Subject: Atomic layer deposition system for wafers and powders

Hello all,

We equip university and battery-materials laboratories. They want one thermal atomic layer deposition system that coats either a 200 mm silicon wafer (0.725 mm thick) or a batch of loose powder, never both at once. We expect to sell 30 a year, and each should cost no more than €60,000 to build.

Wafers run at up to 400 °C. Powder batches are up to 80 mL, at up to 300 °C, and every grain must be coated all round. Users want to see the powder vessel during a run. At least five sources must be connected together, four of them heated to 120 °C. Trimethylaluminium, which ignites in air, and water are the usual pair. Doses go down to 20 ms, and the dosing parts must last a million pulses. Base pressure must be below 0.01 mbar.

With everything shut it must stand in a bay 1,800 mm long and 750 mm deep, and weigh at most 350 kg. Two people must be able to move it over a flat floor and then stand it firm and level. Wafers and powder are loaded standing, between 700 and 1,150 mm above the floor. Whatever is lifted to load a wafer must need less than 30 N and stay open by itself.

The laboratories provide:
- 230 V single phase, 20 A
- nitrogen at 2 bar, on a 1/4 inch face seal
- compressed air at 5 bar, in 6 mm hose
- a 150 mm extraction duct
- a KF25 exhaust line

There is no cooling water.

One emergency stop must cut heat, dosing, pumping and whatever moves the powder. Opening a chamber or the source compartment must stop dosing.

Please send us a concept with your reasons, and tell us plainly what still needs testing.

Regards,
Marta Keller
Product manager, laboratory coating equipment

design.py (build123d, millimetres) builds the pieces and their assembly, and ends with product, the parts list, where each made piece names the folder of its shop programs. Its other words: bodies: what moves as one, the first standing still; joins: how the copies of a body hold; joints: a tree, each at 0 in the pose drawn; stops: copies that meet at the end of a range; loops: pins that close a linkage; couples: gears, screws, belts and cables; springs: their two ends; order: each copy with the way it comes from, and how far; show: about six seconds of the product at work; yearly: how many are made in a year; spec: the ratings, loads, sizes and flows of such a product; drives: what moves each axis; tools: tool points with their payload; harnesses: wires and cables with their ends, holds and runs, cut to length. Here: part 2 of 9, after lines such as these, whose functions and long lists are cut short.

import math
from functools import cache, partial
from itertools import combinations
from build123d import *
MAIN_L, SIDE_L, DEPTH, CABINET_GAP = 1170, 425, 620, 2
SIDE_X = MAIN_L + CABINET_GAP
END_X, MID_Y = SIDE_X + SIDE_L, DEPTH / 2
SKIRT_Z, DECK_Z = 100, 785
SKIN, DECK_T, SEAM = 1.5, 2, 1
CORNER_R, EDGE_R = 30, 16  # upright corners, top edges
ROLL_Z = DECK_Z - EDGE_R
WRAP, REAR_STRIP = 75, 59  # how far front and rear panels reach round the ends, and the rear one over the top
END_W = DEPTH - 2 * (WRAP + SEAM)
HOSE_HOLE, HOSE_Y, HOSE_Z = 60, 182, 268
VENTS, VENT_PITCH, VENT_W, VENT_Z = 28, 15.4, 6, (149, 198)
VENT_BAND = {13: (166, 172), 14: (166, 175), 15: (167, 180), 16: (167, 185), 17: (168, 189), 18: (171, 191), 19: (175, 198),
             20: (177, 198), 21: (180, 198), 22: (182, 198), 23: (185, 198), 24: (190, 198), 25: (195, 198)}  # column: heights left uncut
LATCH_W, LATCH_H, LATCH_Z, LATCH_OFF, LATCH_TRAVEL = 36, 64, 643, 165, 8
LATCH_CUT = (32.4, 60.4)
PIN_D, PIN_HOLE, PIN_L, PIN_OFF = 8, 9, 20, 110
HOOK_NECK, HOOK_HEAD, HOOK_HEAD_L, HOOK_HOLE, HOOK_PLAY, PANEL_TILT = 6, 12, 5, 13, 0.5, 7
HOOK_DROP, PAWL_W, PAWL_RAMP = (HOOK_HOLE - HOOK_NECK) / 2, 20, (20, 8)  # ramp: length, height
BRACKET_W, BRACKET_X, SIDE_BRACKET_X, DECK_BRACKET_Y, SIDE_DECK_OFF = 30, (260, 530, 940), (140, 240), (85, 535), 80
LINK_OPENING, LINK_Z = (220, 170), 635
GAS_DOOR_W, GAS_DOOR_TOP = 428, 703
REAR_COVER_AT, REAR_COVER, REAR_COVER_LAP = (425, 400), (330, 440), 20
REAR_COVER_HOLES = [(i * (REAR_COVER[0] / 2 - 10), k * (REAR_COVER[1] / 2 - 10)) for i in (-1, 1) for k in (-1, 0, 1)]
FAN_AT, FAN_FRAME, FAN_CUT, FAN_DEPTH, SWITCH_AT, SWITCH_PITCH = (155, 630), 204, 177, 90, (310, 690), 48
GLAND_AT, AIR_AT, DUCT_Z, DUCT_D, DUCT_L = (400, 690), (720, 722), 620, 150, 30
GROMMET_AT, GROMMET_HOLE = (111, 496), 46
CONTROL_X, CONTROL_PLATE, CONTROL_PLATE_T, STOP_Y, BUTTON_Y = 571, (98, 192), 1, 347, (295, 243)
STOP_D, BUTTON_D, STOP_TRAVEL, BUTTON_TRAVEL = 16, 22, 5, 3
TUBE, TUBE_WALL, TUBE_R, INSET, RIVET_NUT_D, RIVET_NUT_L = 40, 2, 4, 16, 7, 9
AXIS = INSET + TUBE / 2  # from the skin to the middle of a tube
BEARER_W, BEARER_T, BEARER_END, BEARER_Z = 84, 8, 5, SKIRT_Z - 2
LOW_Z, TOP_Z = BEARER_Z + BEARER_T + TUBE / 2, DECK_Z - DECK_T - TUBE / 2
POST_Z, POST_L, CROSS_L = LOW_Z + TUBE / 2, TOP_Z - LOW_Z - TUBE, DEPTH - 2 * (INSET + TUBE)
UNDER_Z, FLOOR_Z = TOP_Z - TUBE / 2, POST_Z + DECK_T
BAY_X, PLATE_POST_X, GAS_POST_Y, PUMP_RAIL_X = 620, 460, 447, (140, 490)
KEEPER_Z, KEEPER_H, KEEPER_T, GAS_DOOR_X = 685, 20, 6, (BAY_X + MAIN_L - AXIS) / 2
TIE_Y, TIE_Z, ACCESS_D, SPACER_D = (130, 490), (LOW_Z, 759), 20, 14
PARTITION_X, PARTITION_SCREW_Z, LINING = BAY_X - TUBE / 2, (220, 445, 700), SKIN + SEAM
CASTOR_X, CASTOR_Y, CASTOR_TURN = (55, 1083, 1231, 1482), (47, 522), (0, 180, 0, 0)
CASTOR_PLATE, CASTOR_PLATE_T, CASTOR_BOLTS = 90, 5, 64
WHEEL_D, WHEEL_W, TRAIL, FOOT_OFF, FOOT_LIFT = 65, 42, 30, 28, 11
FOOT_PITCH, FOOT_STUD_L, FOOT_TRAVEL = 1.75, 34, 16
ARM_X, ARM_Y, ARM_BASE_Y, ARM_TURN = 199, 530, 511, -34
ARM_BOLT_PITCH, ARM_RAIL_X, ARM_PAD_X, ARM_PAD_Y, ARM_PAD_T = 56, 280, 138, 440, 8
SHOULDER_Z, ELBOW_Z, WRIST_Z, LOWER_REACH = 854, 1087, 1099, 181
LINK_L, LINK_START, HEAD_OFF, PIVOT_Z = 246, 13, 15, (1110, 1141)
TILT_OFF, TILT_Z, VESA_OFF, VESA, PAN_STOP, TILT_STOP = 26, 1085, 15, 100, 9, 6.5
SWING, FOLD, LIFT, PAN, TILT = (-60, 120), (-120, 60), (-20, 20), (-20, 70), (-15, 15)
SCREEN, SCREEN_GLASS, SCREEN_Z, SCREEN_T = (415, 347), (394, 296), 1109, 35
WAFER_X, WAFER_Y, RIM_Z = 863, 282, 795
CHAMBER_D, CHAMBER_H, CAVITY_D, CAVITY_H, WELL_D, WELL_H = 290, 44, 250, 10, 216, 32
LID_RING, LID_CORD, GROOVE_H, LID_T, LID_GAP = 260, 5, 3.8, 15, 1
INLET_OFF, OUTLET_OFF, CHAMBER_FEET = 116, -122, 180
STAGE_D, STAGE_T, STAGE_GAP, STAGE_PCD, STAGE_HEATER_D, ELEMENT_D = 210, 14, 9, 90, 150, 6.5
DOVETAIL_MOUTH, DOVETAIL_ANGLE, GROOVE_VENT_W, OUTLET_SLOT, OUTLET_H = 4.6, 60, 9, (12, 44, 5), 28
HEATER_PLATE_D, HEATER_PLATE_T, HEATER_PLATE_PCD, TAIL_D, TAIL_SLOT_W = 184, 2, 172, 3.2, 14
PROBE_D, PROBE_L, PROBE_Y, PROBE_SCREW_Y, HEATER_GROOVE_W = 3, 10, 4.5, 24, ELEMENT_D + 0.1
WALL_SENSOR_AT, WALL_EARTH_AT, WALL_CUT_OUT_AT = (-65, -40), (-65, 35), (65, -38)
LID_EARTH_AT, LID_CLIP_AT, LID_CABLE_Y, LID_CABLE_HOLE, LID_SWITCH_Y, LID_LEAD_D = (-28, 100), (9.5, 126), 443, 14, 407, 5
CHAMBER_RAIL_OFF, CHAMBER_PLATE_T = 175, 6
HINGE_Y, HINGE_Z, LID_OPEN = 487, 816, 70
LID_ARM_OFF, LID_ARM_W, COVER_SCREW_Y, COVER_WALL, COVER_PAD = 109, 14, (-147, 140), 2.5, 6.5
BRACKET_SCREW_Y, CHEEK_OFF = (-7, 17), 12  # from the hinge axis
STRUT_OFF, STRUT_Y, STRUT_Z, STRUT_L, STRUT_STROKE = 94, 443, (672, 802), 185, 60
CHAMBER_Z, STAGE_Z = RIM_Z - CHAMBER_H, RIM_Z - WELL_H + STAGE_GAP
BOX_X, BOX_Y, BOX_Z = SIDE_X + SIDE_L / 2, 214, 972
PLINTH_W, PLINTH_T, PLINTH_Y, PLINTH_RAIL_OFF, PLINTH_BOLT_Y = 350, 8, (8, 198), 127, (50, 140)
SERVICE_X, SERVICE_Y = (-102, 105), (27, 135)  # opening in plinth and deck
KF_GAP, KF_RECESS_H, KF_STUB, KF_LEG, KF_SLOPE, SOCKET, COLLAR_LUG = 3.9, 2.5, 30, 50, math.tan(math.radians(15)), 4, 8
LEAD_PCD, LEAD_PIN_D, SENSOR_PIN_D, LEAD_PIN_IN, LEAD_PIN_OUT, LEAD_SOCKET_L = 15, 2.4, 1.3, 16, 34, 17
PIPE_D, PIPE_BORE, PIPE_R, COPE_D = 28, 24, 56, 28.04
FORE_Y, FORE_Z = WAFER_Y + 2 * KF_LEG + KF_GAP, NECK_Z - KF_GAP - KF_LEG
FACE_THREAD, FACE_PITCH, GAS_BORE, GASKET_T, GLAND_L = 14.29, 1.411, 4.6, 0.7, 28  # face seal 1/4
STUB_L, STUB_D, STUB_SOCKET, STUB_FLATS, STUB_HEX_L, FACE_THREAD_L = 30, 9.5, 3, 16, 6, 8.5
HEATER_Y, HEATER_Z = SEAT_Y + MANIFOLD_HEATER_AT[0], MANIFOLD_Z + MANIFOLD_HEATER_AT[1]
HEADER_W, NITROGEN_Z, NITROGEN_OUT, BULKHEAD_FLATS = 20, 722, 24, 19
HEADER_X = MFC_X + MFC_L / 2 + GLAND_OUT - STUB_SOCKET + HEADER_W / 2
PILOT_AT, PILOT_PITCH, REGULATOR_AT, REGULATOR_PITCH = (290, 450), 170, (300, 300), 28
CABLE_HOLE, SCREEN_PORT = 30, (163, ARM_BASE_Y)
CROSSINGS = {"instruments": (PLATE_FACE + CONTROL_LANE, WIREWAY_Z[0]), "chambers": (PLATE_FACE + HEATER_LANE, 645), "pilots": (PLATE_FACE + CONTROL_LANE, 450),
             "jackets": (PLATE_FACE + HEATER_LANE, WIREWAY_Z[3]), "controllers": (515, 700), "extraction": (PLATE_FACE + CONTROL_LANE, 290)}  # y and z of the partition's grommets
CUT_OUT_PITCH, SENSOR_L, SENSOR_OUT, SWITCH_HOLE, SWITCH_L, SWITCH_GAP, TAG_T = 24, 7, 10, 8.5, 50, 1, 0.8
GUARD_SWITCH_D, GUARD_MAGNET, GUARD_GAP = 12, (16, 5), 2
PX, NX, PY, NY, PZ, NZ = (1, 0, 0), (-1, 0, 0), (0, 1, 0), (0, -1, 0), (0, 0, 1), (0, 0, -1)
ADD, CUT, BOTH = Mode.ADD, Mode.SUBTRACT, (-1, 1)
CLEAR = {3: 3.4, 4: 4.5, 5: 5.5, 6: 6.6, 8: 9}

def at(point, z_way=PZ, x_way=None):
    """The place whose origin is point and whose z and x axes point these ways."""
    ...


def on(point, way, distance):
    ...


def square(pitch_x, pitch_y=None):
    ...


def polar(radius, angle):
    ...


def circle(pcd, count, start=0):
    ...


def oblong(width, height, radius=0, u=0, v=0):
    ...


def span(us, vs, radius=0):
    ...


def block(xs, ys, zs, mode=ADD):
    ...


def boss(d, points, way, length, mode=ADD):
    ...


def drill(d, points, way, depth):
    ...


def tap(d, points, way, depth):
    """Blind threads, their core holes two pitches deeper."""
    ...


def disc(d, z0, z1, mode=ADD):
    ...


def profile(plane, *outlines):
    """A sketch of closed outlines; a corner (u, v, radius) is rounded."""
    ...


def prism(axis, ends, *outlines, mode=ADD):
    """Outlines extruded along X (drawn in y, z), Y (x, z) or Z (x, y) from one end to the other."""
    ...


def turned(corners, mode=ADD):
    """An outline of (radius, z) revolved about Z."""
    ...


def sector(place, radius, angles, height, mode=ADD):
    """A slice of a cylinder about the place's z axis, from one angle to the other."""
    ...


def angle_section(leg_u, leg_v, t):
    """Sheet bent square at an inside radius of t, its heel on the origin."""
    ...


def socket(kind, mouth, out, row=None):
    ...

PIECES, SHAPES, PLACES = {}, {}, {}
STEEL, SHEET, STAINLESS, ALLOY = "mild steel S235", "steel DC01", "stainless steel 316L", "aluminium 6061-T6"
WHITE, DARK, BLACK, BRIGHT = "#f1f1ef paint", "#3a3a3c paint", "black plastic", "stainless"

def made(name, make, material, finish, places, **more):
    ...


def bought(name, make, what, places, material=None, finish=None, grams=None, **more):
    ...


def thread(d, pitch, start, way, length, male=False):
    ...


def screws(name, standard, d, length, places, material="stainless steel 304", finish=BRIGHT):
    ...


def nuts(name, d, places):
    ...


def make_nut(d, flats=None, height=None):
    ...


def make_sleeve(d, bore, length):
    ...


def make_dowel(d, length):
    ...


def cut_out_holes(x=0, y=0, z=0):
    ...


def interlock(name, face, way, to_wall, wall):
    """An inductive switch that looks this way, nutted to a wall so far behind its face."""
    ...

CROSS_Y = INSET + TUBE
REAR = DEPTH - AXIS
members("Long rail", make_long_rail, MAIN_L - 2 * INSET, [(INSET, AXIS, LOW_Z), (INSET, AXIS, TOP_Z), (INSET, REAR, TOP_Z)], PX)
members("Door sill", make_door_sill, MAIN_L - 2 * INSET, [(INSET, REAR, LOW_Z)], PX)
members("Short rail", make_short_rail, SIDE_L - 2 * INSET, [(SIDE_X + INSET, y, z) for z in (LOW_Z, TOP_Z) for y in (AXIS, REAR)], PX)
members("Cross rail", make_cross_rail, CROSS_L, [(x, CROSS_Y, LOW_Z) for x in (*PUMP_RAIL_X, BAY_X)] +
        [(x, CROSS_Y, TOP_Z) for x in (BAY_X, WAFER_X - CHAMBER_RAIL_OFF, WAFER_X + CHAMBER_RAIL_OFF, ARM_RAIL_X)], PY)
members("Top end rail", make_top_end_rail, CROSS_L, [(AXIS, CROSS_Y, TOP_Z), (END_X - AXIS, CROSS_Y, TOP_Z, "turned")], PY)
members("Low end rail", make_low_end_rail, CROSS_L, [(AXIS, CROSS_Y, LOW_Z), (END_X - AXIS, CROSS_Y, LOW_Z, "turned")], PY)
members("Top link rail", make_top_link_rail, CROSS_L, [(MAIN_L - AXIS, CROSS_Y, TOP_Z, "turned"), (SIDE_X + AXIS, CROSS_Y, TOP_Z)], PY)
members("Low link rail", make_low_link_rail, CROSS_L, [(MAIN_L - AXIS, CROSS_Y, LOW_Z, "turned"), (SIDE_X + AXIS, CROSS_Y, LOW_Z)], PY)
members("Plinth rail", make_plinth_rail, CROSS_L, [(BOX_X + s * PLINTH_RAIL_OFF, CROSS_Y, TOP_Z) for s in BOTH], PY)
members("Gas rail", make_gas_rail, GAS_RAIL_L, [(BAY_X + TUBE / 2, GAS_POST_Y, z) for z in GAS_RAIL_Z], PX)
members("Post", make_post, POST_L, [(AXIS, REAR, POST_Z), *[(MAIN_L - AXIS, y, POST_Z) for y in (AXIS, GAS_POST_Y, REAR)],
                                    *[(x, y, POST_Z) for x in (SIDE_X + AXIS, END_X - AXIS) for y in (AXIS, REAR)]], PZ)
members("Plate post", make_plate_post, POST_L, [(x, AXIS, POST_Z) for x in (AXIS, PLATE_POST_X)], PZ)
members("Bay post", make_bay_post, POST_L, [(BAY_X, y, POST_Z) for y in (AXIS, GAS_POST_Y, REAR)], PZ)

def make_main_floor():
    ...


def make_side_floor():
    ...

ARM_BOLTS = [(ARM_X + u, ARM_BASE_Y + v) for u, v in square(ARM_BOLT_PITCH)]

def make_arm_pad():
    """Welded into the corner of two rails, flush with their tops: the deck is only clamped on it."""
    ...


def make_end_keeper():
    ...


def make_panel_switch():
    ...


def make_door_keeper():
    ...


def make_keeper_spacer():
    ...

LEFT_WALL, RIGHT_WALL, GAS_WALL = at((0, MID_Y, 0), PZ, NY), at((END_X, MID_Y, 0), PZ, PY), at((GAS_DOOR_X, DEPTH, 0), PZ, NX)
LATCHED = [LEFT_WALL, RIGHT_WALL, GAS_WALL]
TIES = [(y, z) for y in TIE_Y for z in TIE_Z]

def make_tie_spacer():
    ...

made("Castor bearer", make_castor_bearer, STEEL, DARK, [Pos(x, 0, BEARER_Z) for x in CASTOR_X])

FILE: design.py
made("Main floor", make_main_floor, STEEL, DARK, [Pos(0, 0, POST_Z)])
made("Side floor", make_side_floor, STEEL, DARK, [Pos(SIDE_X, 0, POST_Z)])
made("Arm pad", make_arm_pad, STEEL, DARK, [Pos(0, 0, DECK_Z - DECK_T)])
made("End keeper", make_end_keeper, STEEL, DARK, [wall * Pos(0, INSET, KEEPER_Z) for wall in LATCHED[:2]])
made("Door keeper", make_door_keeper, STEEL, WHITE, [GAS_WALL * Pos(0, INSET, KEEPER_Z)])
made("Keeper spacer", make_keeper_spacer, STEEL, WHITE, [GAS_WALL * at((s * (GAS_DOOR_W / 2 + 10), SKIN, KEEPER_Z), PY) for s in BOTH])
interlock("Gas door switch", (GAS_DOOR_X, DEPTH - SKIN - SWITCH_GAP, KEEPER_Z), PY, INSET - SKIN - SWITCH_GAP, KEEPER_T)
bought("Panel switch", make_panel_switch, "coded magnetic safety switch M12, two reed contacts, 4 mm, plug M8", [wall * at((0, SKIN + GUARD_MAGNET[1] + GUARD_GAP, KEEPER_Z), NY) for wall in LATCHED[:2]],
       "stainless steel 303", BRIGHT, 24, threads=[thread(GUARD_SWITCH_D, 1, (0, 0, -1), NZ, 37, True)])
bought("Panel switch nut", partial(make_nut, GUARD_SWITCH_D, 17, 4), "lock nut M12x1", [wall * at((0, y, KEEPER_Z), way) for wall in LATCHED[:2] for y, way in ((INSET, NY), (INSET + KEEPER_T, PY))],
       "brass C360", "nickel", 4, threads=[thread(GUARD_SWITCH_D, 1, (0, 0, 0), PZ, 4)])
bought("Panel magnet", partial(make_dowel, *GUARD_MAGNET), "self-adhesive coded actuator 16 x 5 for a magnetic safety switch, for steel doors", [wall * at((0, SKIN, KEEPER_Z), PY) for wall in LATCHED[:2]],
       "PA6", BLACK, 3)
made("Tie spacer", make_tie_spacer, ALLOY, "aluminium", [at((MAIN_L - INSET, y, z), PX) for y, z in TIES])
screws("Tie bolt", "ISO4762", 8, 50, [at((SIDE_X + INSET + TUBE_WALL, y, z), PX) for y, z in TIES])
nuts("Tie nut", 8, [at((MAIN_L - INSET - TUBE_WALL, y, z), NX) for y, z in TIES])


# ================================================================ castors
RACE_Z, FORK_Z = 90, (74, 83)


def make_castor_plate():
    under = BEARER_Z - CASTOR_PLATE_T
    with BuildPart() as plate:
        prism("Z", (under, BEARER_Z), oblong(CASTOR_PLATE, CASTOR_PLATE, 16))
        drill(CLEAR[6], [(*p, under) for p in square(CASTOR_BOLTS)], PZ, CASTOR_PLATE_T)
        turned([(0, FORK_Z[0] - 3), (11, FORK_Z[0] - 3), (11, FORK_Z[0] - 0.1), (8, FORK_Z[0] - 0.1), (8, RACE_Z), (33, RACE_Z), (33, under), (0, under)])  # race and king pin
    return plate.part


def make_castor_fork():
    inner, outer, axle = WHEEL_W / 2 + 0.5, WHEEL_W / 2 + 4.5, WHEEL_D / 2
    cheek = [(-24, FORK_Z[0]), (46, FORK_Z[0]), (46, 20, 14), (17, 20, 11), (10, 62, 38)]
    with BuildPart() as fork:
        prism("Z", FORK_Z, [(-42, -14, 8), (-24, -outer), (46, -outer), (46, outer), (-24, outer), (-42, 14, 8)])
        disc(70, FORK_Z[1], RACE_Z)
        for s in BOTH:
            prism("Y", (s * inner, s * outer), cheek)
        block((42, 46), (-inner, inner), (66, FORK_Z[0]))
        boss(8, [(TRAIL, -outer - 1, axle)], PY, 2 * outer + 2)
        disc(16.2, FORK_Z[0], RACE_Z, CUT)
        boss(12, [(-FOOT_OFF, 0, FORK_Z[0])], NZ, FOOT_STUD_L)
    return fork.part


def make_castor_wheel():
    with BuildPart() as wheel:
        turned([(4.1, -WHEEL_W / 2), (WHEEL_D / 2, -WHEEL_W / 2, 3), (WHEEL_D / 2, WHEEL_W / 2, 3), (4.1, WHEEL_W / 2)])
    return wheel.part


def make_castor_foot():
    neck = FORK_Z[0] - FOOT_LIFT
    with BuildPart() as foot:
        turned([(0, 4), (23.5, 4), (23.5, 14, 6), (10.5, 23), (10.5, neck), (6, neck), (6, neck - FOOT_STUD_L - 2), (0, neck - FOOT_STUD_L - 2)])
    return foot.part


def make_castor_pad():
    return make_sleeve(46, 0, 4)


CASTORS = [Pos(x, y, 0) * Rot(0, 0, turn) for x, turn in zip(CASTOR_X, CASTOR_TURN) for y in CASTOR_Y]
CASTOR = "swivel castor 65 x 42 with M12 levelling foot, 150 kg"
bought("Castor plate", make_castor_plate, CASTOR, CASTORS, STEEL, "black paint", 300)
bought("Castor fork", make_castor_fork, CASTOR, CASTORS, STEEL, "#2c2c2c paint", 520, threads=[thread(12, FOOT_PITCH, (-FOOT_OFF, 0, FORK_Z[0]), NZ, FOOT_STUD_L, True)])
bought("Castor wheel", make_castor_wheel, CASTOR, [c * at((TRAIL, 0, WHEEL_D / 2), PY) for c in CASTORS], "PA6", "#303030 plastic", 150)
bought("Castor foot", make_castor_foot, CASTOR, [c * Pos(-FOOT_OFF, 0, FOOT_LIFT) for c in CASTORS], STEEL, "zinc steel", 180,
       threads=[thread(12, FOOT_PITCH, (0, 0, FORK_Z[0] - FOOT_LIFT), NZ, FOOT_STUD_L + 2)])
bought("Castor pad", make_castor_pad, CASTOR, PLACES["Castor foot"], "rubber NBR", "black rubber", 8)
screws("Castor bolt", "ISO7380", 6, 12, [c * at((*p, BEARER_Z - CASTOR_PLATE_T), NZ) for c in CASTORS for p in square(CASTOR_BOLTS)], "alloy steel 42CrMo4", "blackened steel")


# ================================================================ skin
def top_roll(start, along, length):
    """The rolled top edge of a wall that runs along from start, with the inside on its left."""
    inward = (-along[1], along[0], 0)
    place = at(on((*start, ROLL_Z), inward, EDGE_R), along, PZ)
    with BuildSketch(Plane(place)) as section:
        Circle(EDGE_R)
        Circle(EDGE_R - SKIN, mode=CUT)
        Rectangle(EDGE_R, EDGE_R, align=Align.MIN, mode=Mode.INTERSECT)
    extrude(section.sketch, length, dir=along)


def wrap_panel(length, strip=False):
    """A wall that turns both upright corners; with strip, it runs on over the top."""
    r = CORNER_R - SKIN
    prism("Z", (SKIRT_Z, ROLL_Z), [(0, WRAP), (0, 0, CORNER_R), (length, 0, CORNER_R), (length, WRAP), (length - SKIN, WRAP), (length - SKIN, SKIN, r), (SKIN, SKIN, r), (SKIN, WRAP)])
    top_roll((CORNER_R, 0), PX, length - 2 * CORNER_R)
    top_roll((0, WRAP), NY, WRAP - CORNER_R)
    top_roll((length, CORNER_R), PY, WRAP - CORNER_R)
    if strip:
        edge, r = EDGE_R + 0.5, CORNER_R - EDGE_R - 0.5
        prism("Z", (DECK_Z - SKIN, DECK_Z), [(edge, EDGE_R, r), (length - edge, EDGE_R, r), (length - edge, REAR_STRIP), (edge, REAR_STRIP)])


def pierce(*outlines):
    prism("Y", (0, SKIN), *outlines, mode=CUT)


def make_front_panel():
    with BuildPart() as panel:
        wrap_panel(MAIN_L)
    return panel.part


def make_side_front_panel():
    with BuildPart() as panel:
        wrap_panel(SIDE_L)
    return panel.part


def make_rear_panel():
    seen = lambda x, z: (MAIN_L - x, 0, z)
    with BuildPart() as panel:
        wrap_panel(MAIN_L, strip=True)
        pierce(span([MAIN_L - GAS_DOOR_X + s * (GAS_DOOR_W / 2 + SEAM) for s in BOTH], (SKIRT_Z - 10, GAS_DOOR_TOP + SEAM), 4),
               oblong(*[v - 2 * REAR_COVER_LAP for v in REAR_COVER], 8, MAIN_L - REAR_COVER_AT[0], REAR_COVER_AT[1]),
               oblong(FAN_CUT + 0.4, FAN_CUT + 0.4, 0, MAIN_L - FAN_AT[0], FAN_AT[1]))
        drill(5.4, [seen(REAR_COVER_AT[0] + u, REAR_COVER_AT[1] + v) for u, v in REAR_COVER_HOLES], PY, SKIN)
        drill(CLEAR[4], [seen(SWITCH_AT[0] + u, SWITCH_AT[1] + v) for u, v in square(SWITCH_PITCH)], PY, SKIN)
        for d, place in ((12, SWITCH_AT), (25.4, GLAND_AT), (14.4, AIR_AT), (15, (HEADER_X, NITROGEN_Z))):
            drill(d, [seen(*place)], PY, SKIN)
    return panel.part


def make_side_rear_panel():
    with BuildPart() as panel:
        wrap_panel(SIDE_L, strip=True)
        prism("Y", (0, SKIN), *[oblong(VENT_W + 2, 2 * round(math.sqrt((DUCT_D / 2 - 5) ** 2 - x * x)), 3, SIDE_L / 2 + x, DUCT_Z) for x in range(-55, 56, 11)], mode=CUT)  # guards the duct
    return panel.part


def make_duct_collar():
    return make_sleeve(DUCT_D, DUCT_D - 2 * SKIN, DUCT_L)


def make_corner_cap():
    with BuildPart() as cap:
        with BuildSketch(Plane.XZ):
            with Locations((CORNER_R - EDGE_R, 0)):
                Circle(EDGE_R)
                Circle(EDGE_R - SKIN, mode=CUT)
                Rectangle(EDGE_R, EDGE_R, align=Align.MIN, mode=Mode.INTERSECT)
        revolve(axis=Axis.Z, revolution_arc=90)
    return cap.part


def end_sheet():
    block((-END_W / 2, END_W / 2), (0, SKIN), (SKIRT_Z, ROLL_Z))
    top_roll((-END_W / 2, 0), PX, END_W)


def latch_holes():
    pierce(*[oblong(*LATCH_CUT, 0, s * LATCH_OFF, LATCH_Z) for s in BOTH])


def vent_slots(count, band):
    with BuildSketch(Plane.XZ) as slots:
        for k in range(count):
            for low, high in ([(VENT_Z[0], band[k][0]), (band[k][1], VENT_Z[1])] if k in band else [VENT_Z]):
                if high > low:
                    with Locations(((k - (count - 1) / 2) * VENT_PITCH, (low + high) / 2)):
                        SlotOverall(high - low, VENT_W, rotation=90)
    extrude(slots.sketch, SKIN, dir=PY, mode=CUT)


def make_end_panel():
    with BuildPart() as panel:
        end_sheet()
        latch_holes()
        drill(HOSE_HOLE, [(MID_Y - HOSE_Y, 0, HOSE_Z)], PY, SKIN)
        vent_slots(VENTS, VENT_BAND)
    return panel.part


def make_side_end_panel():
    with BuildPart() as panel:
        end_sheet()
        latch_holes()
    return panel.part


def make_link_panel():
    with BuildPart() as panel:
        end_sheet()
        pierce(oblong(*LINK_OPENING, 10, 0, LINK_Z))
        drill(16, [(MID_Y - y, 0, z) for y, z in TIES], PY, SKIN)
        drill(16, [(s * (HEATER_Y - MID_Y), 0, HEATER_Z) for s in BOTH], PY, SKIN)  # the manifold's heater is drawn out into the side cabinet
    return panel.part


def make_gas_door():
    with BuildPart() as door:
        prism("Y", (0, SKIN), span((-GAS_DOOR_W / 2, GAS_DOOR_W / 2), (SKIRT_Z, GAS_DOOR_TOP), 3))
        latch_holes()
        vent_slots(VENTS - 4, {})
    return door.part


def make_rear_cover():
    with BuildPart() as cover:
        prism("Y", (0, SKIN), oblong(*REAR_COVER, 6))
        drill(CLEAR[4], [(u, 0, v) for u, v in REAR_COVER_HOLES], PY, SKIN)
    return cover.part


def fixing_angle(reach):
    with BuildPart() as bracket:
        prism("X", (-BRACKET_W / 2, BRACKET_W / 2), angle_section(reach + 10, 22, DECK_T))
        drill(CLEAR[5], [(0, reach, 0)], PZ, DECK_T)
    return bracket.part


def make_panel_bracket():
    """Its fork slides under the head of a screw that is already started."""
    reach = AXIS - SKIN
    with BuildPart() as bracket:
        add(fixing_angle(reach))
        prism("Z", (0, DECK_T), [(s * w, reach + y) for s in BOTH for w, y in ((CLEAR[5] / 2, 0), (CLEAR[5] / 2, 6), (6, 10))[::s]], mode=CUT)
    return bracket.part


def make_deck_bracket():
    return fixing_angle(TUBE / 2)


def make_panel_pin():
    seat = INSET - SKIN
    with BuildPart() as pin:
        turned([(0, 0), (7, 0), (7, seat), (PIN_D / 2, seat), (PIN_D / 2, seat + PIN_L - 3), (PIN_D / 2 - 1.5, seat + PIN_L), (0, seat + PIN_L)])
    return pin.part


def make_panel_hook():
    """Its neck drops onto the wall of the low rail. The upper pins keep a latched panel from being lifted off it."""
    seat, neck, head = INSET - SKIN - HOOK_PLAY, HOOK_NECK / 2, HOOK_HEAD / 2
    behind = seat + TUBE_WALL + 2 * HOOK_PLAY
    with BuildPart() as hook:
        turned([(0, 0), (SPACER_D / 2, 0), (SPACER_D / 2, seat), (neck, seat), (neck, behind), (head, behind), (head, behind + 2), (head - 3, behind + HOOK_HEAD_L), (0, behind + HOOK_HEAD_L)])
    return hook.part


def deck_sheet(length):
    edge, r, rear = EDGE_R + SEAM, CORNER_R - EDGE_R - SEAM, DEPTH - REAR_STRIP - SEAM
    prism("Z", (0, DECK_T), [(edge, edge, r), (length - edge, edge, r), (length - edge, rear), (edge, rear)])


def control_holes(x, y, depth):
    drill(STOP_D + 0.3, [(x, y + STOP_Y, 0)], PZ, depth)
    drill(BUTTON_D + 0.3, [(x, y + v, 0) for v in BUTTON_Y], PZ, depth)


def make_main_deck():
    with BuildPart() as deck:
        deck_sheet(MAIN_L)
        drill(CHAMBER_D + 6, [(WAFER_X, WAFER_Y, 0)], PZ, DECK_T)
        drill(GROMMET_HOLE, [(*GROMMET_AT, 0)], PZ, DECK_T)
        drill(CLEAR[6], [(*p, 0) for p in ARM_BOLTS], PZ, DECK_T)
        control_holes(CONTROL_X, 0, DECK_T)
        drill(LID_CABLE_HOLE, [(WAFER_X, LID_CABLE_Y, 0)], PZ, DECK_T)
        drill(SWITCH_HOLE, [(WAFER_X + LID_ARM_OFF, LID_SWITCH_Y, 0)], PZ, DECK_T)
        drill(18, [(*SCREEN_PORT, 0)], PZ, DECK_T)
        prism("Z", (0, DECK_T), *[oblong(36, 45, 0, WAFER_X + s * LID_ARM_OFF, HINGE_Y + 6.5) for s in BOTH],
              *[oblong(20, 34, 4, WAFER_X + s * STRUT_OFF, STRUT_Y + 4) for s in BOTH], mode=CUT)  # hinge brackets and gas springs
    return deck.part


def make_side_deck():
    with BuildPart() as deck:
        deck_sheet(SIDE_L)
        prism("Z", (0, DECK_T), span([SIDE_L / 2 + x for x in SERVICE_X], [BOX_Y + y for y in SERVICE_Y], 8), mode=CUT)
        drill(CLEAR[8], [(SIDE_L / 2 + s * PLINTH_RAIL_OFF, BOX_Y + y, 0) for s in BOTH for y in PLINTH_BOLT_Y], PZ, DECK_T)
    return deck.part


PARTITION_HOLES = [(y, z) for y in (AXIS, GAS_POST_Y, REAR) for z in PARTITION_SCREW_Z]
AIR_HOLES = [(y + s * pitch / 2, z) for (y, z), pitch in ((PILOT_AT, PILOT_PITCH), (REGULATOR_AT, REGULATOR_PITCH)) for s in BOTH]


def make_partition():
    with BuildPart() as wall:
        prism("X", (-SKIN, 0), span((LINING, DEPTH - LINING), (FLOOR_Z + SEAM, UNDER_Z - SEAM), 3))
        drill(CLEAR[5], [(0, *p) for p in PARTITION_HOLES], NX, SKIN)
        drill(CLEAR[4], [(0, *p) for p in AIR_HOLES], NX, SKIN)
        drill(46, [(0, FORE_Y, FORE_Z)], NX, SKIN)
        drill(CABLE_HOLE, [(0, *p) for p in CROSSINGS.values()], NX, SKIN)
    return wall.part


PAWL_Y, PAWL_T, PAWL_Z = INSET + KEEPER_T + 0.8, 3, 16


def make_latch_housing():
    w, h = (v / 2 - 0.2 for v in LATCH_CUT)
    with BuildPart() as housing:
        prism("Y", (-1.5, 0), oblong(LATCH_W, LATCH_H, 1.5))
        block((-w, w), (0, PAWL_Y - 0.2), (-h, h))
        prism("Z", (-12, 12), *[[(s * w, SKIN), (s * (w + 0.7), SKIN), (s * w, SKIN + 5)] for s in BOTH])  # barbs
        block((1.5 - w, w - 1.5), (-1.5, PAWL_Y - 2), (-16 - LATCH_TRAVEL, h - 1.5), CUT)
        block((-6.1, 6.1), (0, PAWL_Y), (PAWL_Z - 6.1 - LATCH_TRAVEL, PAWL_Z + 6.1), CUT)
    return housing.part


def make_latch_slide():
    w, top = LATCH_CUT[0] / 2 - 1.8, LATCH_CUT[1] / 2 - 1.7
    with BuildPart() as slide:
        block((-w, w), (-1.5, PAWL_Y - 2.1), (-16, top))
        block((-6, 6), (0, PAWL_Y), (PAWL_Z - 6, PAWL_Z + 6))
        drill(4, [(0, PAWL_Y, PAWL_Z)], NY, 12)
    return slide.part


def make_latch_pawl():
    """The keeper rides up its ramp and pushes the slide down, so the panel snaps shut."""
    tip, (length, height) = KEEPER_Z - KEEPER_H / 2 - LATCH_Z - PAWL_Z + LATCH_TRAVEL - 2, PAWL_RAMP
    under = tip - height - 3
    with BuildPart() as pawl:
        prism("X", (-PAWL_W / 2, PAWL_W / 2), [(0, -7), (PAWL_T, -7), (PAWL_T, under, 4.5), (length + 1, under), (length + 1, tip - height), (1, tip), (0, tip)])
        drill(CLEAR[4], [(0, 0, 0)], PY, PAWL_T)
    return pawl.part


WRAPS = [(Pos(0, 0, 0), MAIN_L), (at((MAIN_L, DEPTH, 0), PZ, NX), MAIN_L), (Pos(SIDE_X, 0, 0), SIDE_L), (at((END_X, DEPTH, 0), PZ, NX), SIDE_L)]
LINKS = [at((MAIN_L, MID_Y, 0), PZ, PY), at((SIDE_X, MID_Y, 0), PZ, NY)]
LEDGES = [z - TUBE / 2 - DECK_T for z in (LOW_Z, TOP_Z)]
BRACKETS = {"Front panel-1": [Pos(x, SKIN, z) for z in LEDGES for x in BRACKET_X],
            "Rear panel-1": [at((x, DEPTH - SKIN, z), PZ, NX) for z, xs in zip(LEDGES, (BRACKET_X[:2], BRACKET_X)) for x in xs],
            "Side front panel-1": [Pos(SIDE_X + x, SKIN, z) for z in LEDGES for x in SIDE_BRACKET_X],
            "Side rear panel-1": [at((SIDE_X + x, DEPTH - SKIN, z), PZ, NX) for z in LEDGES for x in SIDE_BRACKET_X],
            **{f"Link panel-{k + 1}": [wall * Pos(y - MID_Y, SKIN, UNDER_Z - DECK_T) for y in DECK_BRACKET_Y] for k, wall in enumerate(LINKS)}}
DECK_FIXINGS = [*[((x, y), way) for x, way in ((CROSS_Y, PX), (MAIN_L - CROSS_Y, NX)) for y in DECK_BRACKET_Y],
                *[((BOX_X + s * SIDE_DECK_OFF, y), way) for y, way in ((CROSS_Y, PY), (DEPTH - CROSS_Y, NY)) for s in BOTH]]
LATCHES = [wall * Pos(s * LATCH_OFF, 0, LATCH_Z) for wall in LATCHED for s in BOTH]
LATCH = "flush slide latch 36 x 64, snap-in, with return spring and M4 insert"
COVER_FIXINGS = [(REAR_COVER_AT[0] + u, REAR_COVER_AT[1] + v) for u, v in REAR_COVER_HOLES]

made("Front panel", make_front_panel, SHEET, WHITE, [WRAPS[0][0]])
made("Rear panel", make_rear_panel, SHEET, WHITE, [WRAPS[1][0]])
made("Side front panel", make_side_front_panel, SHEET, WHITE, [WRAPS[2][0]])
made("Side rear panel", make_side_rear_panel, SHEET, WHITE, [WRAPS[3][0]])
made("Corner cap", make_corner_cap, SHEET, WHITE, [wall * Pos(x, CORNER_R, ROLL_Z) * Rot(0, 0, turn) for wall, length in WRAPS for x, turn in ((CORNER_R, 180), (length - CORNER_R, 270))])
made("Duct collar", make_duct_collar, SHEET, WHITE, [at((BOX_X, DEPTH, DUCT_Z), PY)])
made("End panel", make_end_panel, SHEET, WHITE, [LEFT_WALL])
made("Side end panel", make_side_end_panel, SHEET, WHITE, [RIGHT_WALL])
made("Gas door", make_gas_door, SHEET, WHITE, [GAS_WALL])
made("Link panel", make_link_panel, SHEET, WHITE, LINKS)
made("Rear cover", make_rear_cover, SHEET, WHITE, [Pos(REAR_COVER_AT[0], DEPTH, REAR_COVER_AT[1])])
made("Panel bracket", make_panel_bracket, SHEET, WHITE, [p for places in BRACKETS.values() for p in places])
made("Panel pin", make_panel_pin, STEEL, WHITE, [wall * at((s * PIN_OFF, SKIN, KEEPER_Z), PY) for wall in LATCHED for s in BOTH])
made("Panel hook", make_panel_hook, STEEL, WHITE, [wall * at((s * PIN_OFF, SKIN, LOW_Z - HOOK_DROP), PY) for wall in LATCHED for s in BOTH])
made("Main deck", make_main_deck, SHEET, WHITE, [Pos(0, 0, DECK_Z - DECK_T)])
made("Side deck", make_side_deck, SHEET, WHITE, [Pos(SIDE_X, 0, DECK_Z - DECK_T)])
made("Deck bracket", make_deck_bracket, SHEET, WHITE, [at((*p, DECK_Z - DECK_T), way, (way[1], -way[0], 0)) for p, way in DECK_FIXINGS])
made("Partition", make_partition, "galvanised steel DX51D", "zinc steel", [Pos(PARTITION_X, 0, 0)])
bought("Latch housing", make_latch_housing, LATCH, LATCHES, "PA6", BLACK, 14)
bought("Latch slide", make_latch_slide, LATCH, LATCHES, "PA6", "#a4a5a1 plastic", 16, threads=[thread(4, 0.7, (0, PAWL_Y, PAWL_Z), NY, 12)])
made("Latch pawl", make_latch_pawl, "stainless steel 303", BRIGHT, [latch * Pos(0, PAWL_Y, PAWL_Z) for latch in LATCHES])
screws("Pawl screw", "ISO7380", 4, 10, [pawl * at((0, PAWL_T, 0), PY) for pawl in PLACES["Latch pawl"]])
screws("Panel screw", "ISO7380", 5, 10, [p * at((0, AXIS - SKIN, 0), NZ) for p in PLACES["Panel bracket"]])
screws("Deck screw", "ISO7380", 5, 10, [p * Pos(0, TUBE / 2, DECK_T) for p in PLACES["Deck bracket"]])
screws("Partition screw", "ISO7380", 5, 10, [at((PARTITION_X - SKIN, *p), NX) for p in PARTITION_HOLES])
screws("Rear cover screw", "ISO7380", 4, 8, [at((x, DEPTH + SKIN, z), PY) for x, z in COVER_FIXINGS])


def make_clinch_nut():
    with BuildPart() as nut:
        turned([(2, -0.9), (2.7, -0.9), (2.7, 0), (3.95, 0), (3.95, 2), (2, 2)])
    return nut.part


bought("Clinch nut", make_clinch_nut, "CLINCH M4", [at((x, DEPTH - SKIN, z), NY) for x, z in COVER_FIXINGS])


# ================================================================ controls on the deck
def make_grommet():
    r = GROMMET_HOLE / 2
    with BuildPart() as grommet:
        turned([(0, 3), (r + 3, 3), (r + 4.5, 1), (r + 4.5, 0), (r - 0.2, 0), (r - 0.2, -DECK_T), (r + 0.5, -DECK_T), (r - 0.5, -14), (r - 1.5, -14), (r - 1.5, 1), (0, 1)])
        prism("Z", (0, 3), span((5, r - 3), (-7, 7), 5), mode=CUT)
    return grommet.part


def make_control_plate():
    with BuildPart() as plate:
        prism("Z", (0, CONTROL_PLATE_T), oblong(*CONTROL_PLATE, 5))
        control_holes(0, -BUTTON_Y[0], CONTROL_PLATE_T)
    return plate.part


def make_stop_guard():
    with BuildPart() as guard:
        turned([(STOP_D / 2 + 0.15, 0), (25, 0), (25, 2), (21.5, 3), (21, 31), (19, 31), (19, 2), (STOP_D / 2 + 0.15, 2)])
        prism("X", (-25, 25), span((-7, 7), (9, 24), 2), mode=CUT)
    return guard.part


def switch_body(barrel, collar, collar_h, travel):
    """A panel switch: collar on z = 0, threaded barrel and contact block below, and the room in which its plunger runs."""
    turned([(0, -16), (barrel / 2, -16), (barrel / 2, 0), (collar / 2, 0), (collar / 2, collar_h - 1), (collar / 2 - 1, collar_h), (0, collar_h)])
    disc(barrel - 1, -34, -16)
    disc(8.2, -2, collar_h, CUT)
    disc(11.2, -4 - travel, -2, CUT)


def make_stop_body():
    with BuildPart() as body:
        switch_body(STOP_D, 22, 7, STOP_TRAVEL)
    return body.part


def make_stop_head():
    with BuildPart() as head:
        turned([(0, -4), (5.5, -4), (5.5, -2), (4, -2), (4, 13), (15, 13), (15, 26, 6), (0, 26)])
    return head.part


def make_button_body():
    with BuildPart() as body:
        switch_body(BUTTON_D, 26, 8, BUTTON_TRAVEL)
        disc(22.2, 1.5, 8, CUT)
    return body.part


def make_button_cap():
    with BuildPart() as cap:
        turned([(0, -4), (5.5, -4), (5.5, -2), (4, -2), (4, 5), (11, 5), (11, 9.5, 0.5), (0, 9.5)])
    return cap.part


CONTROL_Z = DECK_Z + CONTROL_PLATE_T
STOP_AT, BUTTONS_AT = Pos(CONTROL_X, STOP_Y, CONTROL_Z + 2), [Pos(CONTROL_X, y, CONTROL_Z) for y in BUTTON_Y]
STOP, BUTTON = "emergency stop switch 16 mm, low 30 mm head, twist release, 2 NC", "push button switch 22 mm, high bezel, momentary, 24 V 5 A"
made("Control plate", make_control_plate, SHEET, WHITE, [Pos(CONTROL_X, BUTTON_Y[0], DECK_Z)])
bought("Grommet", make_grommet, "desk cable grommet 46, flange 55, black", [Pos(*GROMMET_AT, DECK_Z)], "ABS", BLACK, 9)
bought("Stop guard", make_stop_guard, "guard ring 42 for a 16 mm emergency stop", [Pos(CONTROL_X, STOP_Y, CONTROL_Z)], "PC", "#e6dc0a plastic", 12)
bought("Stop body", make_stop_body, STOP, [STOP_AT], "PA6", BLACK, 22, threads=[thread(STOP_D, 1, (0, 0, 0), NZ, 16, True)])
bought("Stop head", make_stop_head, STOP, [STOP_AT], "PA6", "red plastic", 8)
bought("Stop nut", partial(make_nut, STOP_D, 19, 4), "panel nut M16x1", [at((CONTROL_X, STOP_Y, DECK_Z - DECK_T), NZ)], "brass C360", "nickel", 4, threads=[thread(STOP_D, 1, (0, 0, 0), PZ, 4)])
bought("Button body", make_button_body, BUTTON, BUTTONS_AT, "stainless steel 304", BRIGHT, 30, threads=[thread(BUTTON_D, 1, (0, 0, 0), NZ, 16, True)])
bought("Off button", make_button_cap, BUTTON, BUTTONS_AT[:1], "PC", "#7c2222 plastic", 2)
bought("On button", make_button_cap, BUTTON, BUTTONS_AT[1:], "PC", "#2f4a38 plastic", 2)
bought("Button nut", partial(make_nut, BUTTON_D, 25, 3), "panel nut M22x1", [at((CONTROL_X, y, DECK_Z - DECK_T), NZ) for y in BUTTON_Y], "brass C360", "nickel", 5, threads=[thread(BUTTON_D, 1, (0, 0, 0), PZ, 3)])


# ================================================================ screen and arm
BASE_SOCKET, WRIST_SOCKET = ((SCREEN_PORT[0] - ARM_X, SCREEN_PORT[1] - ARM_Y, 0), NZ), ((0, -13, TILT_Z - WRIST_Z - 26), PX)  # ends of the arm's own lead
BASE_THREADS = [(x - ARM_X, y - ARM_Y, 0) for x, y in ARM_BOLTS]
SCREEN_SOCKET = ((100, 7, -100), NX, PZ)
KEY = 10  # half the angle of a pivot's stop key


def pivot_pin(place, keyed=True):
    """A headed pivot along the place's z axis"""
    with Locations(place):
        disc(14, 0, 18)
        disc(18, 18, 22)
    if keyed:
        sector(place, 11, (-KEY, KEY), 5)


def pivot_socket(place, turns=None):
    with Locations(place):
        disc(14.1, 0, 18, CUT)
        disc(18.2, 18, 22.2, CUT)
    if turns:
        sector(place, 11.2, (-turns[1] - KEY, -turns[0] + KEY), 5.2, CUT)


def cross_pin(place, width, keyed=False):
    with Locations(place):
        disc(5, -width / 2, width / 2)
    if keyed:
        sector(place * Pos(0, 0, -3), 6, (-KEY, KEY), 6)


def cross_socket(place, width, turns=None):
    with Locations(place):
        disc(5.1, -width / 2, width / 2, CUT)
    if turns:
        sector(place * Pos(0, 0, -3.2), 6.2, (turns[0] - KEY, turns[1] + KEY), 6.4, CUT)

def make_arm_base():
    height, middle = 20, ARM_BASE_Y - ARM_Y
    with BuildPart() as base:
        loft([profile(Plane.XY.offset(z), oblong(w, w - 4, r, 0, middle)) for z, w, r in ((0, 102, 24), (height - 5, 95, 22), (height, 80, 18))], ruled=True)
        disc(32, height, SHOULDER_Z - DECK_Z)
        pivot_pin(Pos(0, 0, SHOULDER_Z - DECK_Z) * Rot(0, 0, ARM_TURN))
        drill(6, [(x, middle - 50, 8) for x in (-18, -7)], PY, 14)  # audio jacks
        block((2, 18), (middle - 50, middle - 36), (4.5, 11.5), CUT)  # USB socket
        drill(6, BASE_THREADS, PZ, 14)
        socket("USB-C", *BASE_SOCKET)
    return base.part


ARM_UNDER = [(-4, 6), (-LOWER_REACH - 10, 194)]  # ends of the lower arm's underside


def make_lower_arm():
    rise = ELBOW_Z - SHOULDER_Z
    with BuildPart() as arm:
        prism("Z", (0, rise), span((-LOWER_REACH - 16, 16), (-16, 16), 15.9))
        prism("Y", (-16, 16), [(16, 0), (16, 42), (-LOWER_REACH + 16, 208), (-LOWER_REACH - 16, 208), (-LOWER_REACH - 16, 199), ARM_UNDER[1], ARM_UNDER[0], (ARM_UNDER[0][0], 0)], mode=Mode.INTERSECT)
        disc(31.8, 0, 30)
        boss(31.8, [(-LOWER_REACH, 0, 200)], PZ, rise - 200)
        pivot_socket(Pos(0, 0, 0), SWING)
        pivot_pin(Pos(-LOWER_REACH, 0, rise))
    return arm.part


def make_arm_cable_cover():
    (x0, z0), (x1, z1) = ARM_UNDER
    with BuildPart() as cover:
        prism("Y", (-15.5, 15.5), [(x0, z0), (x1, z1), (x1, z1 - 6), (x1 + 12, z1 - 21), (x0 - 12, z0 + 3)])
        disc(32, 0, 30, CUT)
    return cover.part


def link_pivots(x, z0):
    return [at((x, 0, z - z0), PY) for z in PIVOT_Z]


def key_sockets(spots, width, flats):
    """The sockets in the heads of the screws that pin a link, on both its sides."""
    for s in BOTH:
        prism("Y", (s * width / 2, s * (width / 2 - 2.5)), *[[(x + u, z + v) for u, v in circle(flats / math.cos(math.pi / 6), 6)] for x, z in spots], mode=CUT)


def make_arm_elbow():
    top = PIVOT_Z[1] - ELBOW_Z + 3
    with BuildPart() as elbow:
        disc(34, 0, top + 4)
        prism("Y", (-17, 17), [(-17, top - 9), (4, top + 3), (4, 7), (17, 7), (17, top + 4), (-17, top + 4)], mode=CUT)
        prism("Y", (-12, 12), [(4, 7), (21, 7), (21, top - 8), (17, top), (4, top - 1)])
        pivot_socket(Pos(0, 0, 0), FOLD)
        for place, turns in zip(link_pivots(LINK_START, ELBOW_Z), (LIFT, None)):
            cross_socket(place, 24, turns)
    return elbow.part


def make_upper_link():
    side = [(-6, 8, 4), (LINK_L + 6, 8, 4), (LINK_L + 5, -9, 4), (LINK_L - 32, -28, 10), (32, -28, 10), (-5, -9, 4)]
    with BuildPart() as link:
        prism("Y", (-18, 18), side)
        prism("X", (-6, LINK_L + 6), span((-18, 18), (-40, 8), 5), mode=Mode.INTERSECT)
        block((-6, LINK_L + 6), (-15.4, 15.4), (-31, 5), CUT)
        for x in (0, LINK_L):
            for s in BOTH:
                boss(8, [(x, s * 12.1, 0)], (0, s, 0), 3.3)
            cross_pin(at((x, 0, 0), PY), 37)
        key_sockets([(0, 0), (LINK_L, 0)], 37, 3)
    return link.part


def make_lower_link():
    side = [(2, 22, 4), (LINK_L - 2, 22, 4), (LINK_L + 6, -4, 4), (LINK_L - 20, -16, 6), (20, -16, 6), (-6, -4, 4)]
    with BuildPart() as link:
        prism("Y", (-15, 15), side)
        block((-6, LINK_L + 6), (-12.1, 12.1), (-13.5, 22), CUT)
        for x in (0, LINK_L):
            cross_pin(at((x, 0, 0), PY), 30.6, keyed=x == 0)
        boss(7, [(30, -15.3, -9)], PY, 30.6)  # spring pin
        key_sockets([(0, 0), (LINK_L, 0)], 30.6, 3)
        key_sockets([(30, -9)], 30.6, 4)
    return link.part


def make_arm_head():
    top = PIVOT_Z[1] - WRIST_Z + 3
    with BuildPart() as head:
        disc(28, 0, top)
        block((-14, -5), (-14, 14), (0, top), CUT)
        prism("Y", (-12, 12), [(-5, 0), (-HEAD_OFF - 8, 0), (-HEAD_OFF - 8, top - 8), (-HEAD_OFF - 4, top), (-5, top - 2)])
        pivot_pin(at((0, 0, 0), NZ), keyed=False)
        drill(4, [(0, 0, -PAN_STOP)], PX, 7)
        for place in link_pivots(-HEAD_OFF, WRIST_Z):
            cross_socket(place, 24)
    return head.part


def make_arm_wrist():
    drop = TILT_Z - WRIST_Z
    with BuildPart() as wrist:
        disc(28, 2 * drop, 0)
        prism("X", (-10, 10), span((-TILT_OFF - 9, 0), (drop - 9, drop + 9), 8))
        prism("X", (-8, 0), span((-20, 0), (drop - 31, drop - 9), 2))
        socket("USB-C", *WRIST_SOCKET)
        pivot_socket(at((0, 0, 0), NZ))
        sector(Rot(0, 0, ARM_TURN) * at((0, 0, 2.1 - PAN_STOP), NZ), 14.1, (PAN[0] - 16.5, PAN[1] + 16.5), 4.2, CUT)
        drill(3, [(10, TILT_STOP - TILT_OFF, drop)], NX, 9)
        cross_socket(at((0, -TILT_OFF, drop), PX), 20, TILT)
    return wrist.part


def make_arm_plate():  # VESA 100
    up = SCREEN_Z - TILT_Z
    with BuildPart() as plate:
        prism("Y", (-VESA_OFF, 3 - VESA_OFF), oblong(VESA + 16, VESA + 16, 8, 0, up))
        drill(CLEAR[4], [(u, -VESA_OFF, v + up) for u, v in square(VESA)], PY, 3)
        for s in BOTH:
            prism("X", (s * 10.1, s * 14), [(3 - VESA_OFF, -12), (10.5, -8, 6), (10.5, 8, 6), (3 - VESA_OFF, 12)])
        sector(at((10, 0, 0), PX), TILT_STOP + 1.7, (TILT[0] - 13.5, TILT[1] + 13.5), 4, CUT)
        cross_pin(at((0, 0, 0), PX), 29)
    return plate.part


def make_screen_case():
    with BuildPart() as case:
        prism("Y", (-SCREEN_T, 13 - SCREEN_T), oblong(*SCREEN, 3))
        loft([profile(Plane.XZ.offset(y), oblong(SCREEN[0] - less, SCREEN[1] - less, 12)) for y, less in ((SCREEN_T - 13, 50), (0, 100))], ruled=True)
        prism("Y", (-SCREEN_T, 3 - SCREEN_T), oblong(*SCREEN_GLASS, 0, 0, 4), mode=CUT)
        drill(4, [(u, 0, v) for u, v in square(VESA)], NY, 9)  # VESA 100
        prism("Y", (0, 13), oblong(40, 40, 3, SCREEN_SOCKET[0][0] + 20, SCREEN_SOCKET[0][2]))
        socket("USB-C", *SCREEN_SOCKET)
    return case.part


def make_screen_glass():
    with BuildPart() as glass:
        prism("Y", (0.5 - SCREEN_T, 3 - SCREEN_T), oblong(*SCREEN_GLASS, 0, 0, 4))
    return glass.part


ARM_WAY, ARM_ACROSS = (*polar(1, ARM_TURN), 0), (*polar(1, ARM_TURN - 90), 0)


def along_arm(distance, z):
    """A point at this distance from the elbow's axis, toward the screen."""
    return on((ARM_X, ARM_Y, z), ARM_WAY, distance - LOWER_REACH)


WRIST = along_arm(LINK_START + LINK_L + HEAD_OFF, WRIST_Z)
TILT_AT = (WRIST[0], WRIST[1] - TILT_OFF, TILT_Z)
SCREEN_AT = Pos(WRIST[0], TILT_AT[1] - VESA_OFF, SCREEN_Z)
ARM, DISPLAY, SILVER = "monitor arm with gas spring and friction torque hinges, wired for USB-C, VESA 100, 2 to 9 kg", "touch screen 19 inch, USB-C, 20 V 30 W", "#dcdcdc paint"
bought("Arm base", make_arm_base, ARM, [Pos(ARM_X, ARM_Y, DECK_Z)], "aluminium A380", SILVER, 450, threads=[thread(6, 1, p, PZ, 14) for p in BASE_THREADS])
bought("Lower arm", make_lower_arm, ARM, [at((ARM_X, ARM_Y, SHOULDER_Z), PZ, ARM_WAY)], "aluminium A380", SILVER, 520)
bought("Arm cable cover", make_arm_cable_cover, ARM, PLACES["Lower arm"], "ABS", BLACK, 25)
bought("Arm elbow", make_arm_elbow, ARM, [at(along_arm(0, ELBOW_Z), PZ, ARM_WAY)], "aluminium A380", SILVER, 130)
bought("Upper link", make_upper_link, ARM, [at(along_arm(LINK_START, PIVOT_Z[1]), PZ, ARM_WAY)], "aluminium A380", WHITE, 220)
bought("Lower link", make_lower_link, ARM, [at(along_arm(LINK_START, PIVOT_Z[0]), PZ, ARM_WAY)], "aluminium A380", "#bdbdbd paint", 330)
bought("Arm head", make_arm_head, ARM, [at(WRIST, PZ, ARM_WAY)], "aluminium A380", SILVER, 100, threads=[thread(4, 0.7, (0, 0, -PAN_STOP), PX, 7)])
bought("Arm wrist", make_arm_wrist, ARM, [Pos(*WRIST)], "aluminium A380", SILVER, 55, threads=[thread(3, 0.5, (10, TILT_STOP - TILT_OFF, TILT_Z - WRIST_Z), NX, 9)])
bought("Arm plate", make_arm_plate, ARM, [Pos(*TILT_AT)], STEEL, "black paint", 260)
bought("Screen case", make_screen_case, DISPLAY, [SCREEN_AT], "PC-ABS", "#1f1f1f plastic", 3300, threads=[thread(4, 0.7, (u, 0, v), NY, 9) for u, v in square(VESA)])
bought("Screen face", make_screen_glass, DISPLAY, [SCREEN_AT], "PC", "#dadcda plastic", 700)
screws("Pan stop screw", "ISO4026", 4, 12, [PLACES["Arm head"][0] * at((13.5, 0, -PAN_STOP), PX)])
screws("Tilt stop screw", "ISO4026", 3, 10, [Pos(*TILT_AT) * at((14, TILT_STOP, 0), PX)])
screws("Screen screw", "ISO7380", 4, 10, [SCREEN_AT * at((u, 3, v), PY) for u, v in square(VESA)])
screws("Arm bolt", "ISO4762", 6, 20, [at((*p, DECK_Z - DECK_T - ARM_PAD_T), NZ) for p in ARM_BOLTS])


# ================================================================ wafer chamber
def make_chamber_plate():
    half = CHAMBER_RAIL_OFF + TUBE / 2 - 8
    with BuildPart() as plate:
        prism("Z", (0, CHAMBER_PLATE_T), span((-half, half), (-120, HINGE_Y - WAFER_Y + 35), 6))
        prism("Z", (0, CHAMBER_PLATE_T), oblong(300, 120, 15), oblong(120, 100, 15, 0, 150),
              *[oblong(22, 34, 6, s * STRUT_OFF, STRUT_Y - WAFER_Y + 3) for s in BOTH], mode=CUT)
        drill(CLEAR[6], [(*p, 0) for p in square(CHAMBER_FEET)], PZ, CHAMBER_PLATE_T)
        drill(24, [(LID_ARM_OFF, LID_SWITCH_Y - WAFER_Y, 0)], PZ, CHAMBER_PLATE_T)
        drill(CLEAR[6], [(s * LID_ARM_OFF, HINGE_Y - WAFER_Y + y, 0) for s in BOTH for y in BRACKET_SCREW_Y], PZ, CHAMBER_PLATE_T)
    return plate.part


GROOVE_R, STAGE_HOLES = (LID_RING + LID_CORD) / 2, circle(STAGE_PCD, 3, 90)
DOVETAIL_ROOT = DOVETAIL_MOUTH + 2 * GROOVE_H / math.tan(math.radians(DOVETAIL_ANGLE))
HEATER_PLATE_HOLES = [*circle(HEATER_PLATE_PCD, 6), (0, PROBE_SCREW_Y)]
HEATER_PINS, SENSOR_PINS = circle(LEAD_PCD, 6)[4:], circle(LEAD_PCD, 6)[:4]  # two thick and four thin: they mate one way only
LEAD_PIN_TOP = CHAMBER_Z + SOCKET - KF_STUB - KF_GAP + LEAD_PIN_IN - STAGE_Z  # from the stage's underside


def make_wafer_chamber():
    under, mouth, root = -CHAMBER_H, DOVETAIL_MOUTH / 2, DOVETAIL_ROOT / 2
    with BuildPart() as chamber:
        turned([(PIPE_BORE / 2, under), (CHAMBER_D / 2 - 1, under), (CHAMBER_D / 2, under + 1), (CHAMBER_D / 2, -1), (CHAMBER_D / 2 - 1, 0), (CAVITY_D / 2 + 0.5, 0), (CAVITY_D / 2, -0.5),
                (CAVITY_D / 2, -CAVITY_H, 1), (WELL_D / 2, -CAVITY_H), (WELL_D / 2, -WELL_H, 2), (PIPE_BORE / 2, -WELL_H)])
        turned([(GROOVE_R - mouth, 0), (GROOVE_R - root, -GROOVE_H), (GROOVE_R + root, -GROOVE_H), (GROOVE_R + mouth, 0)], CUT)  # dovetail groove
        prism("Z", (-GROOVE_H, 0), span((-GROOVE_VENT_W / 2, GROOVE_VENT_W / 2), (WELL_D / 2, GROOVE_R)), mode=CUT)  # vents the groove, and lets a pick under the ring
        drill(PIPE_D + 0.1, [(x, 0, under) for x in (0, OUTLET_OFF)], PZ, SOCKET)
        drill(PIPE_BORE, [(OUTLET_OFF, 0, under)], PZ, OUTLET_H)
        prism("Z", (-2 * CAVITY_H, -CAVITY_H), oblong(*OUTLET_SLOT, -INLET_OFF), mode=CUT)  # outlet slot, across from the inlet
        drill(STUB_D + 0.1, [(INLET_OFF, 0, under)], PZ, STUB_SOCKET)
        drill(GAS_BORE, [(INLET_OFF, 0, under)], PZ, CHAMBER_H)
        tap(6, [(*p, under) for p in square(CHAMBER_FEET)], PZ, 14)
        tap(4, [(*p, -WELL_H) for p in STAGE_HOLES], NZ, 8.6)
        tap(4, [(*p, under) for p in (WALL_SENSOR_AT, WALL_EARTH_AT)], PZ, SENSOR_L + 1.5)
        tap(3, cut_out_holes(*WALL_CUT_OUT_AT, under), PZ, 7)
    return chamber.part


def make_chamber_spacer():
    return make_sleeve(20, CLEAR[6], CHAMBER_Z - UNDER_Z)
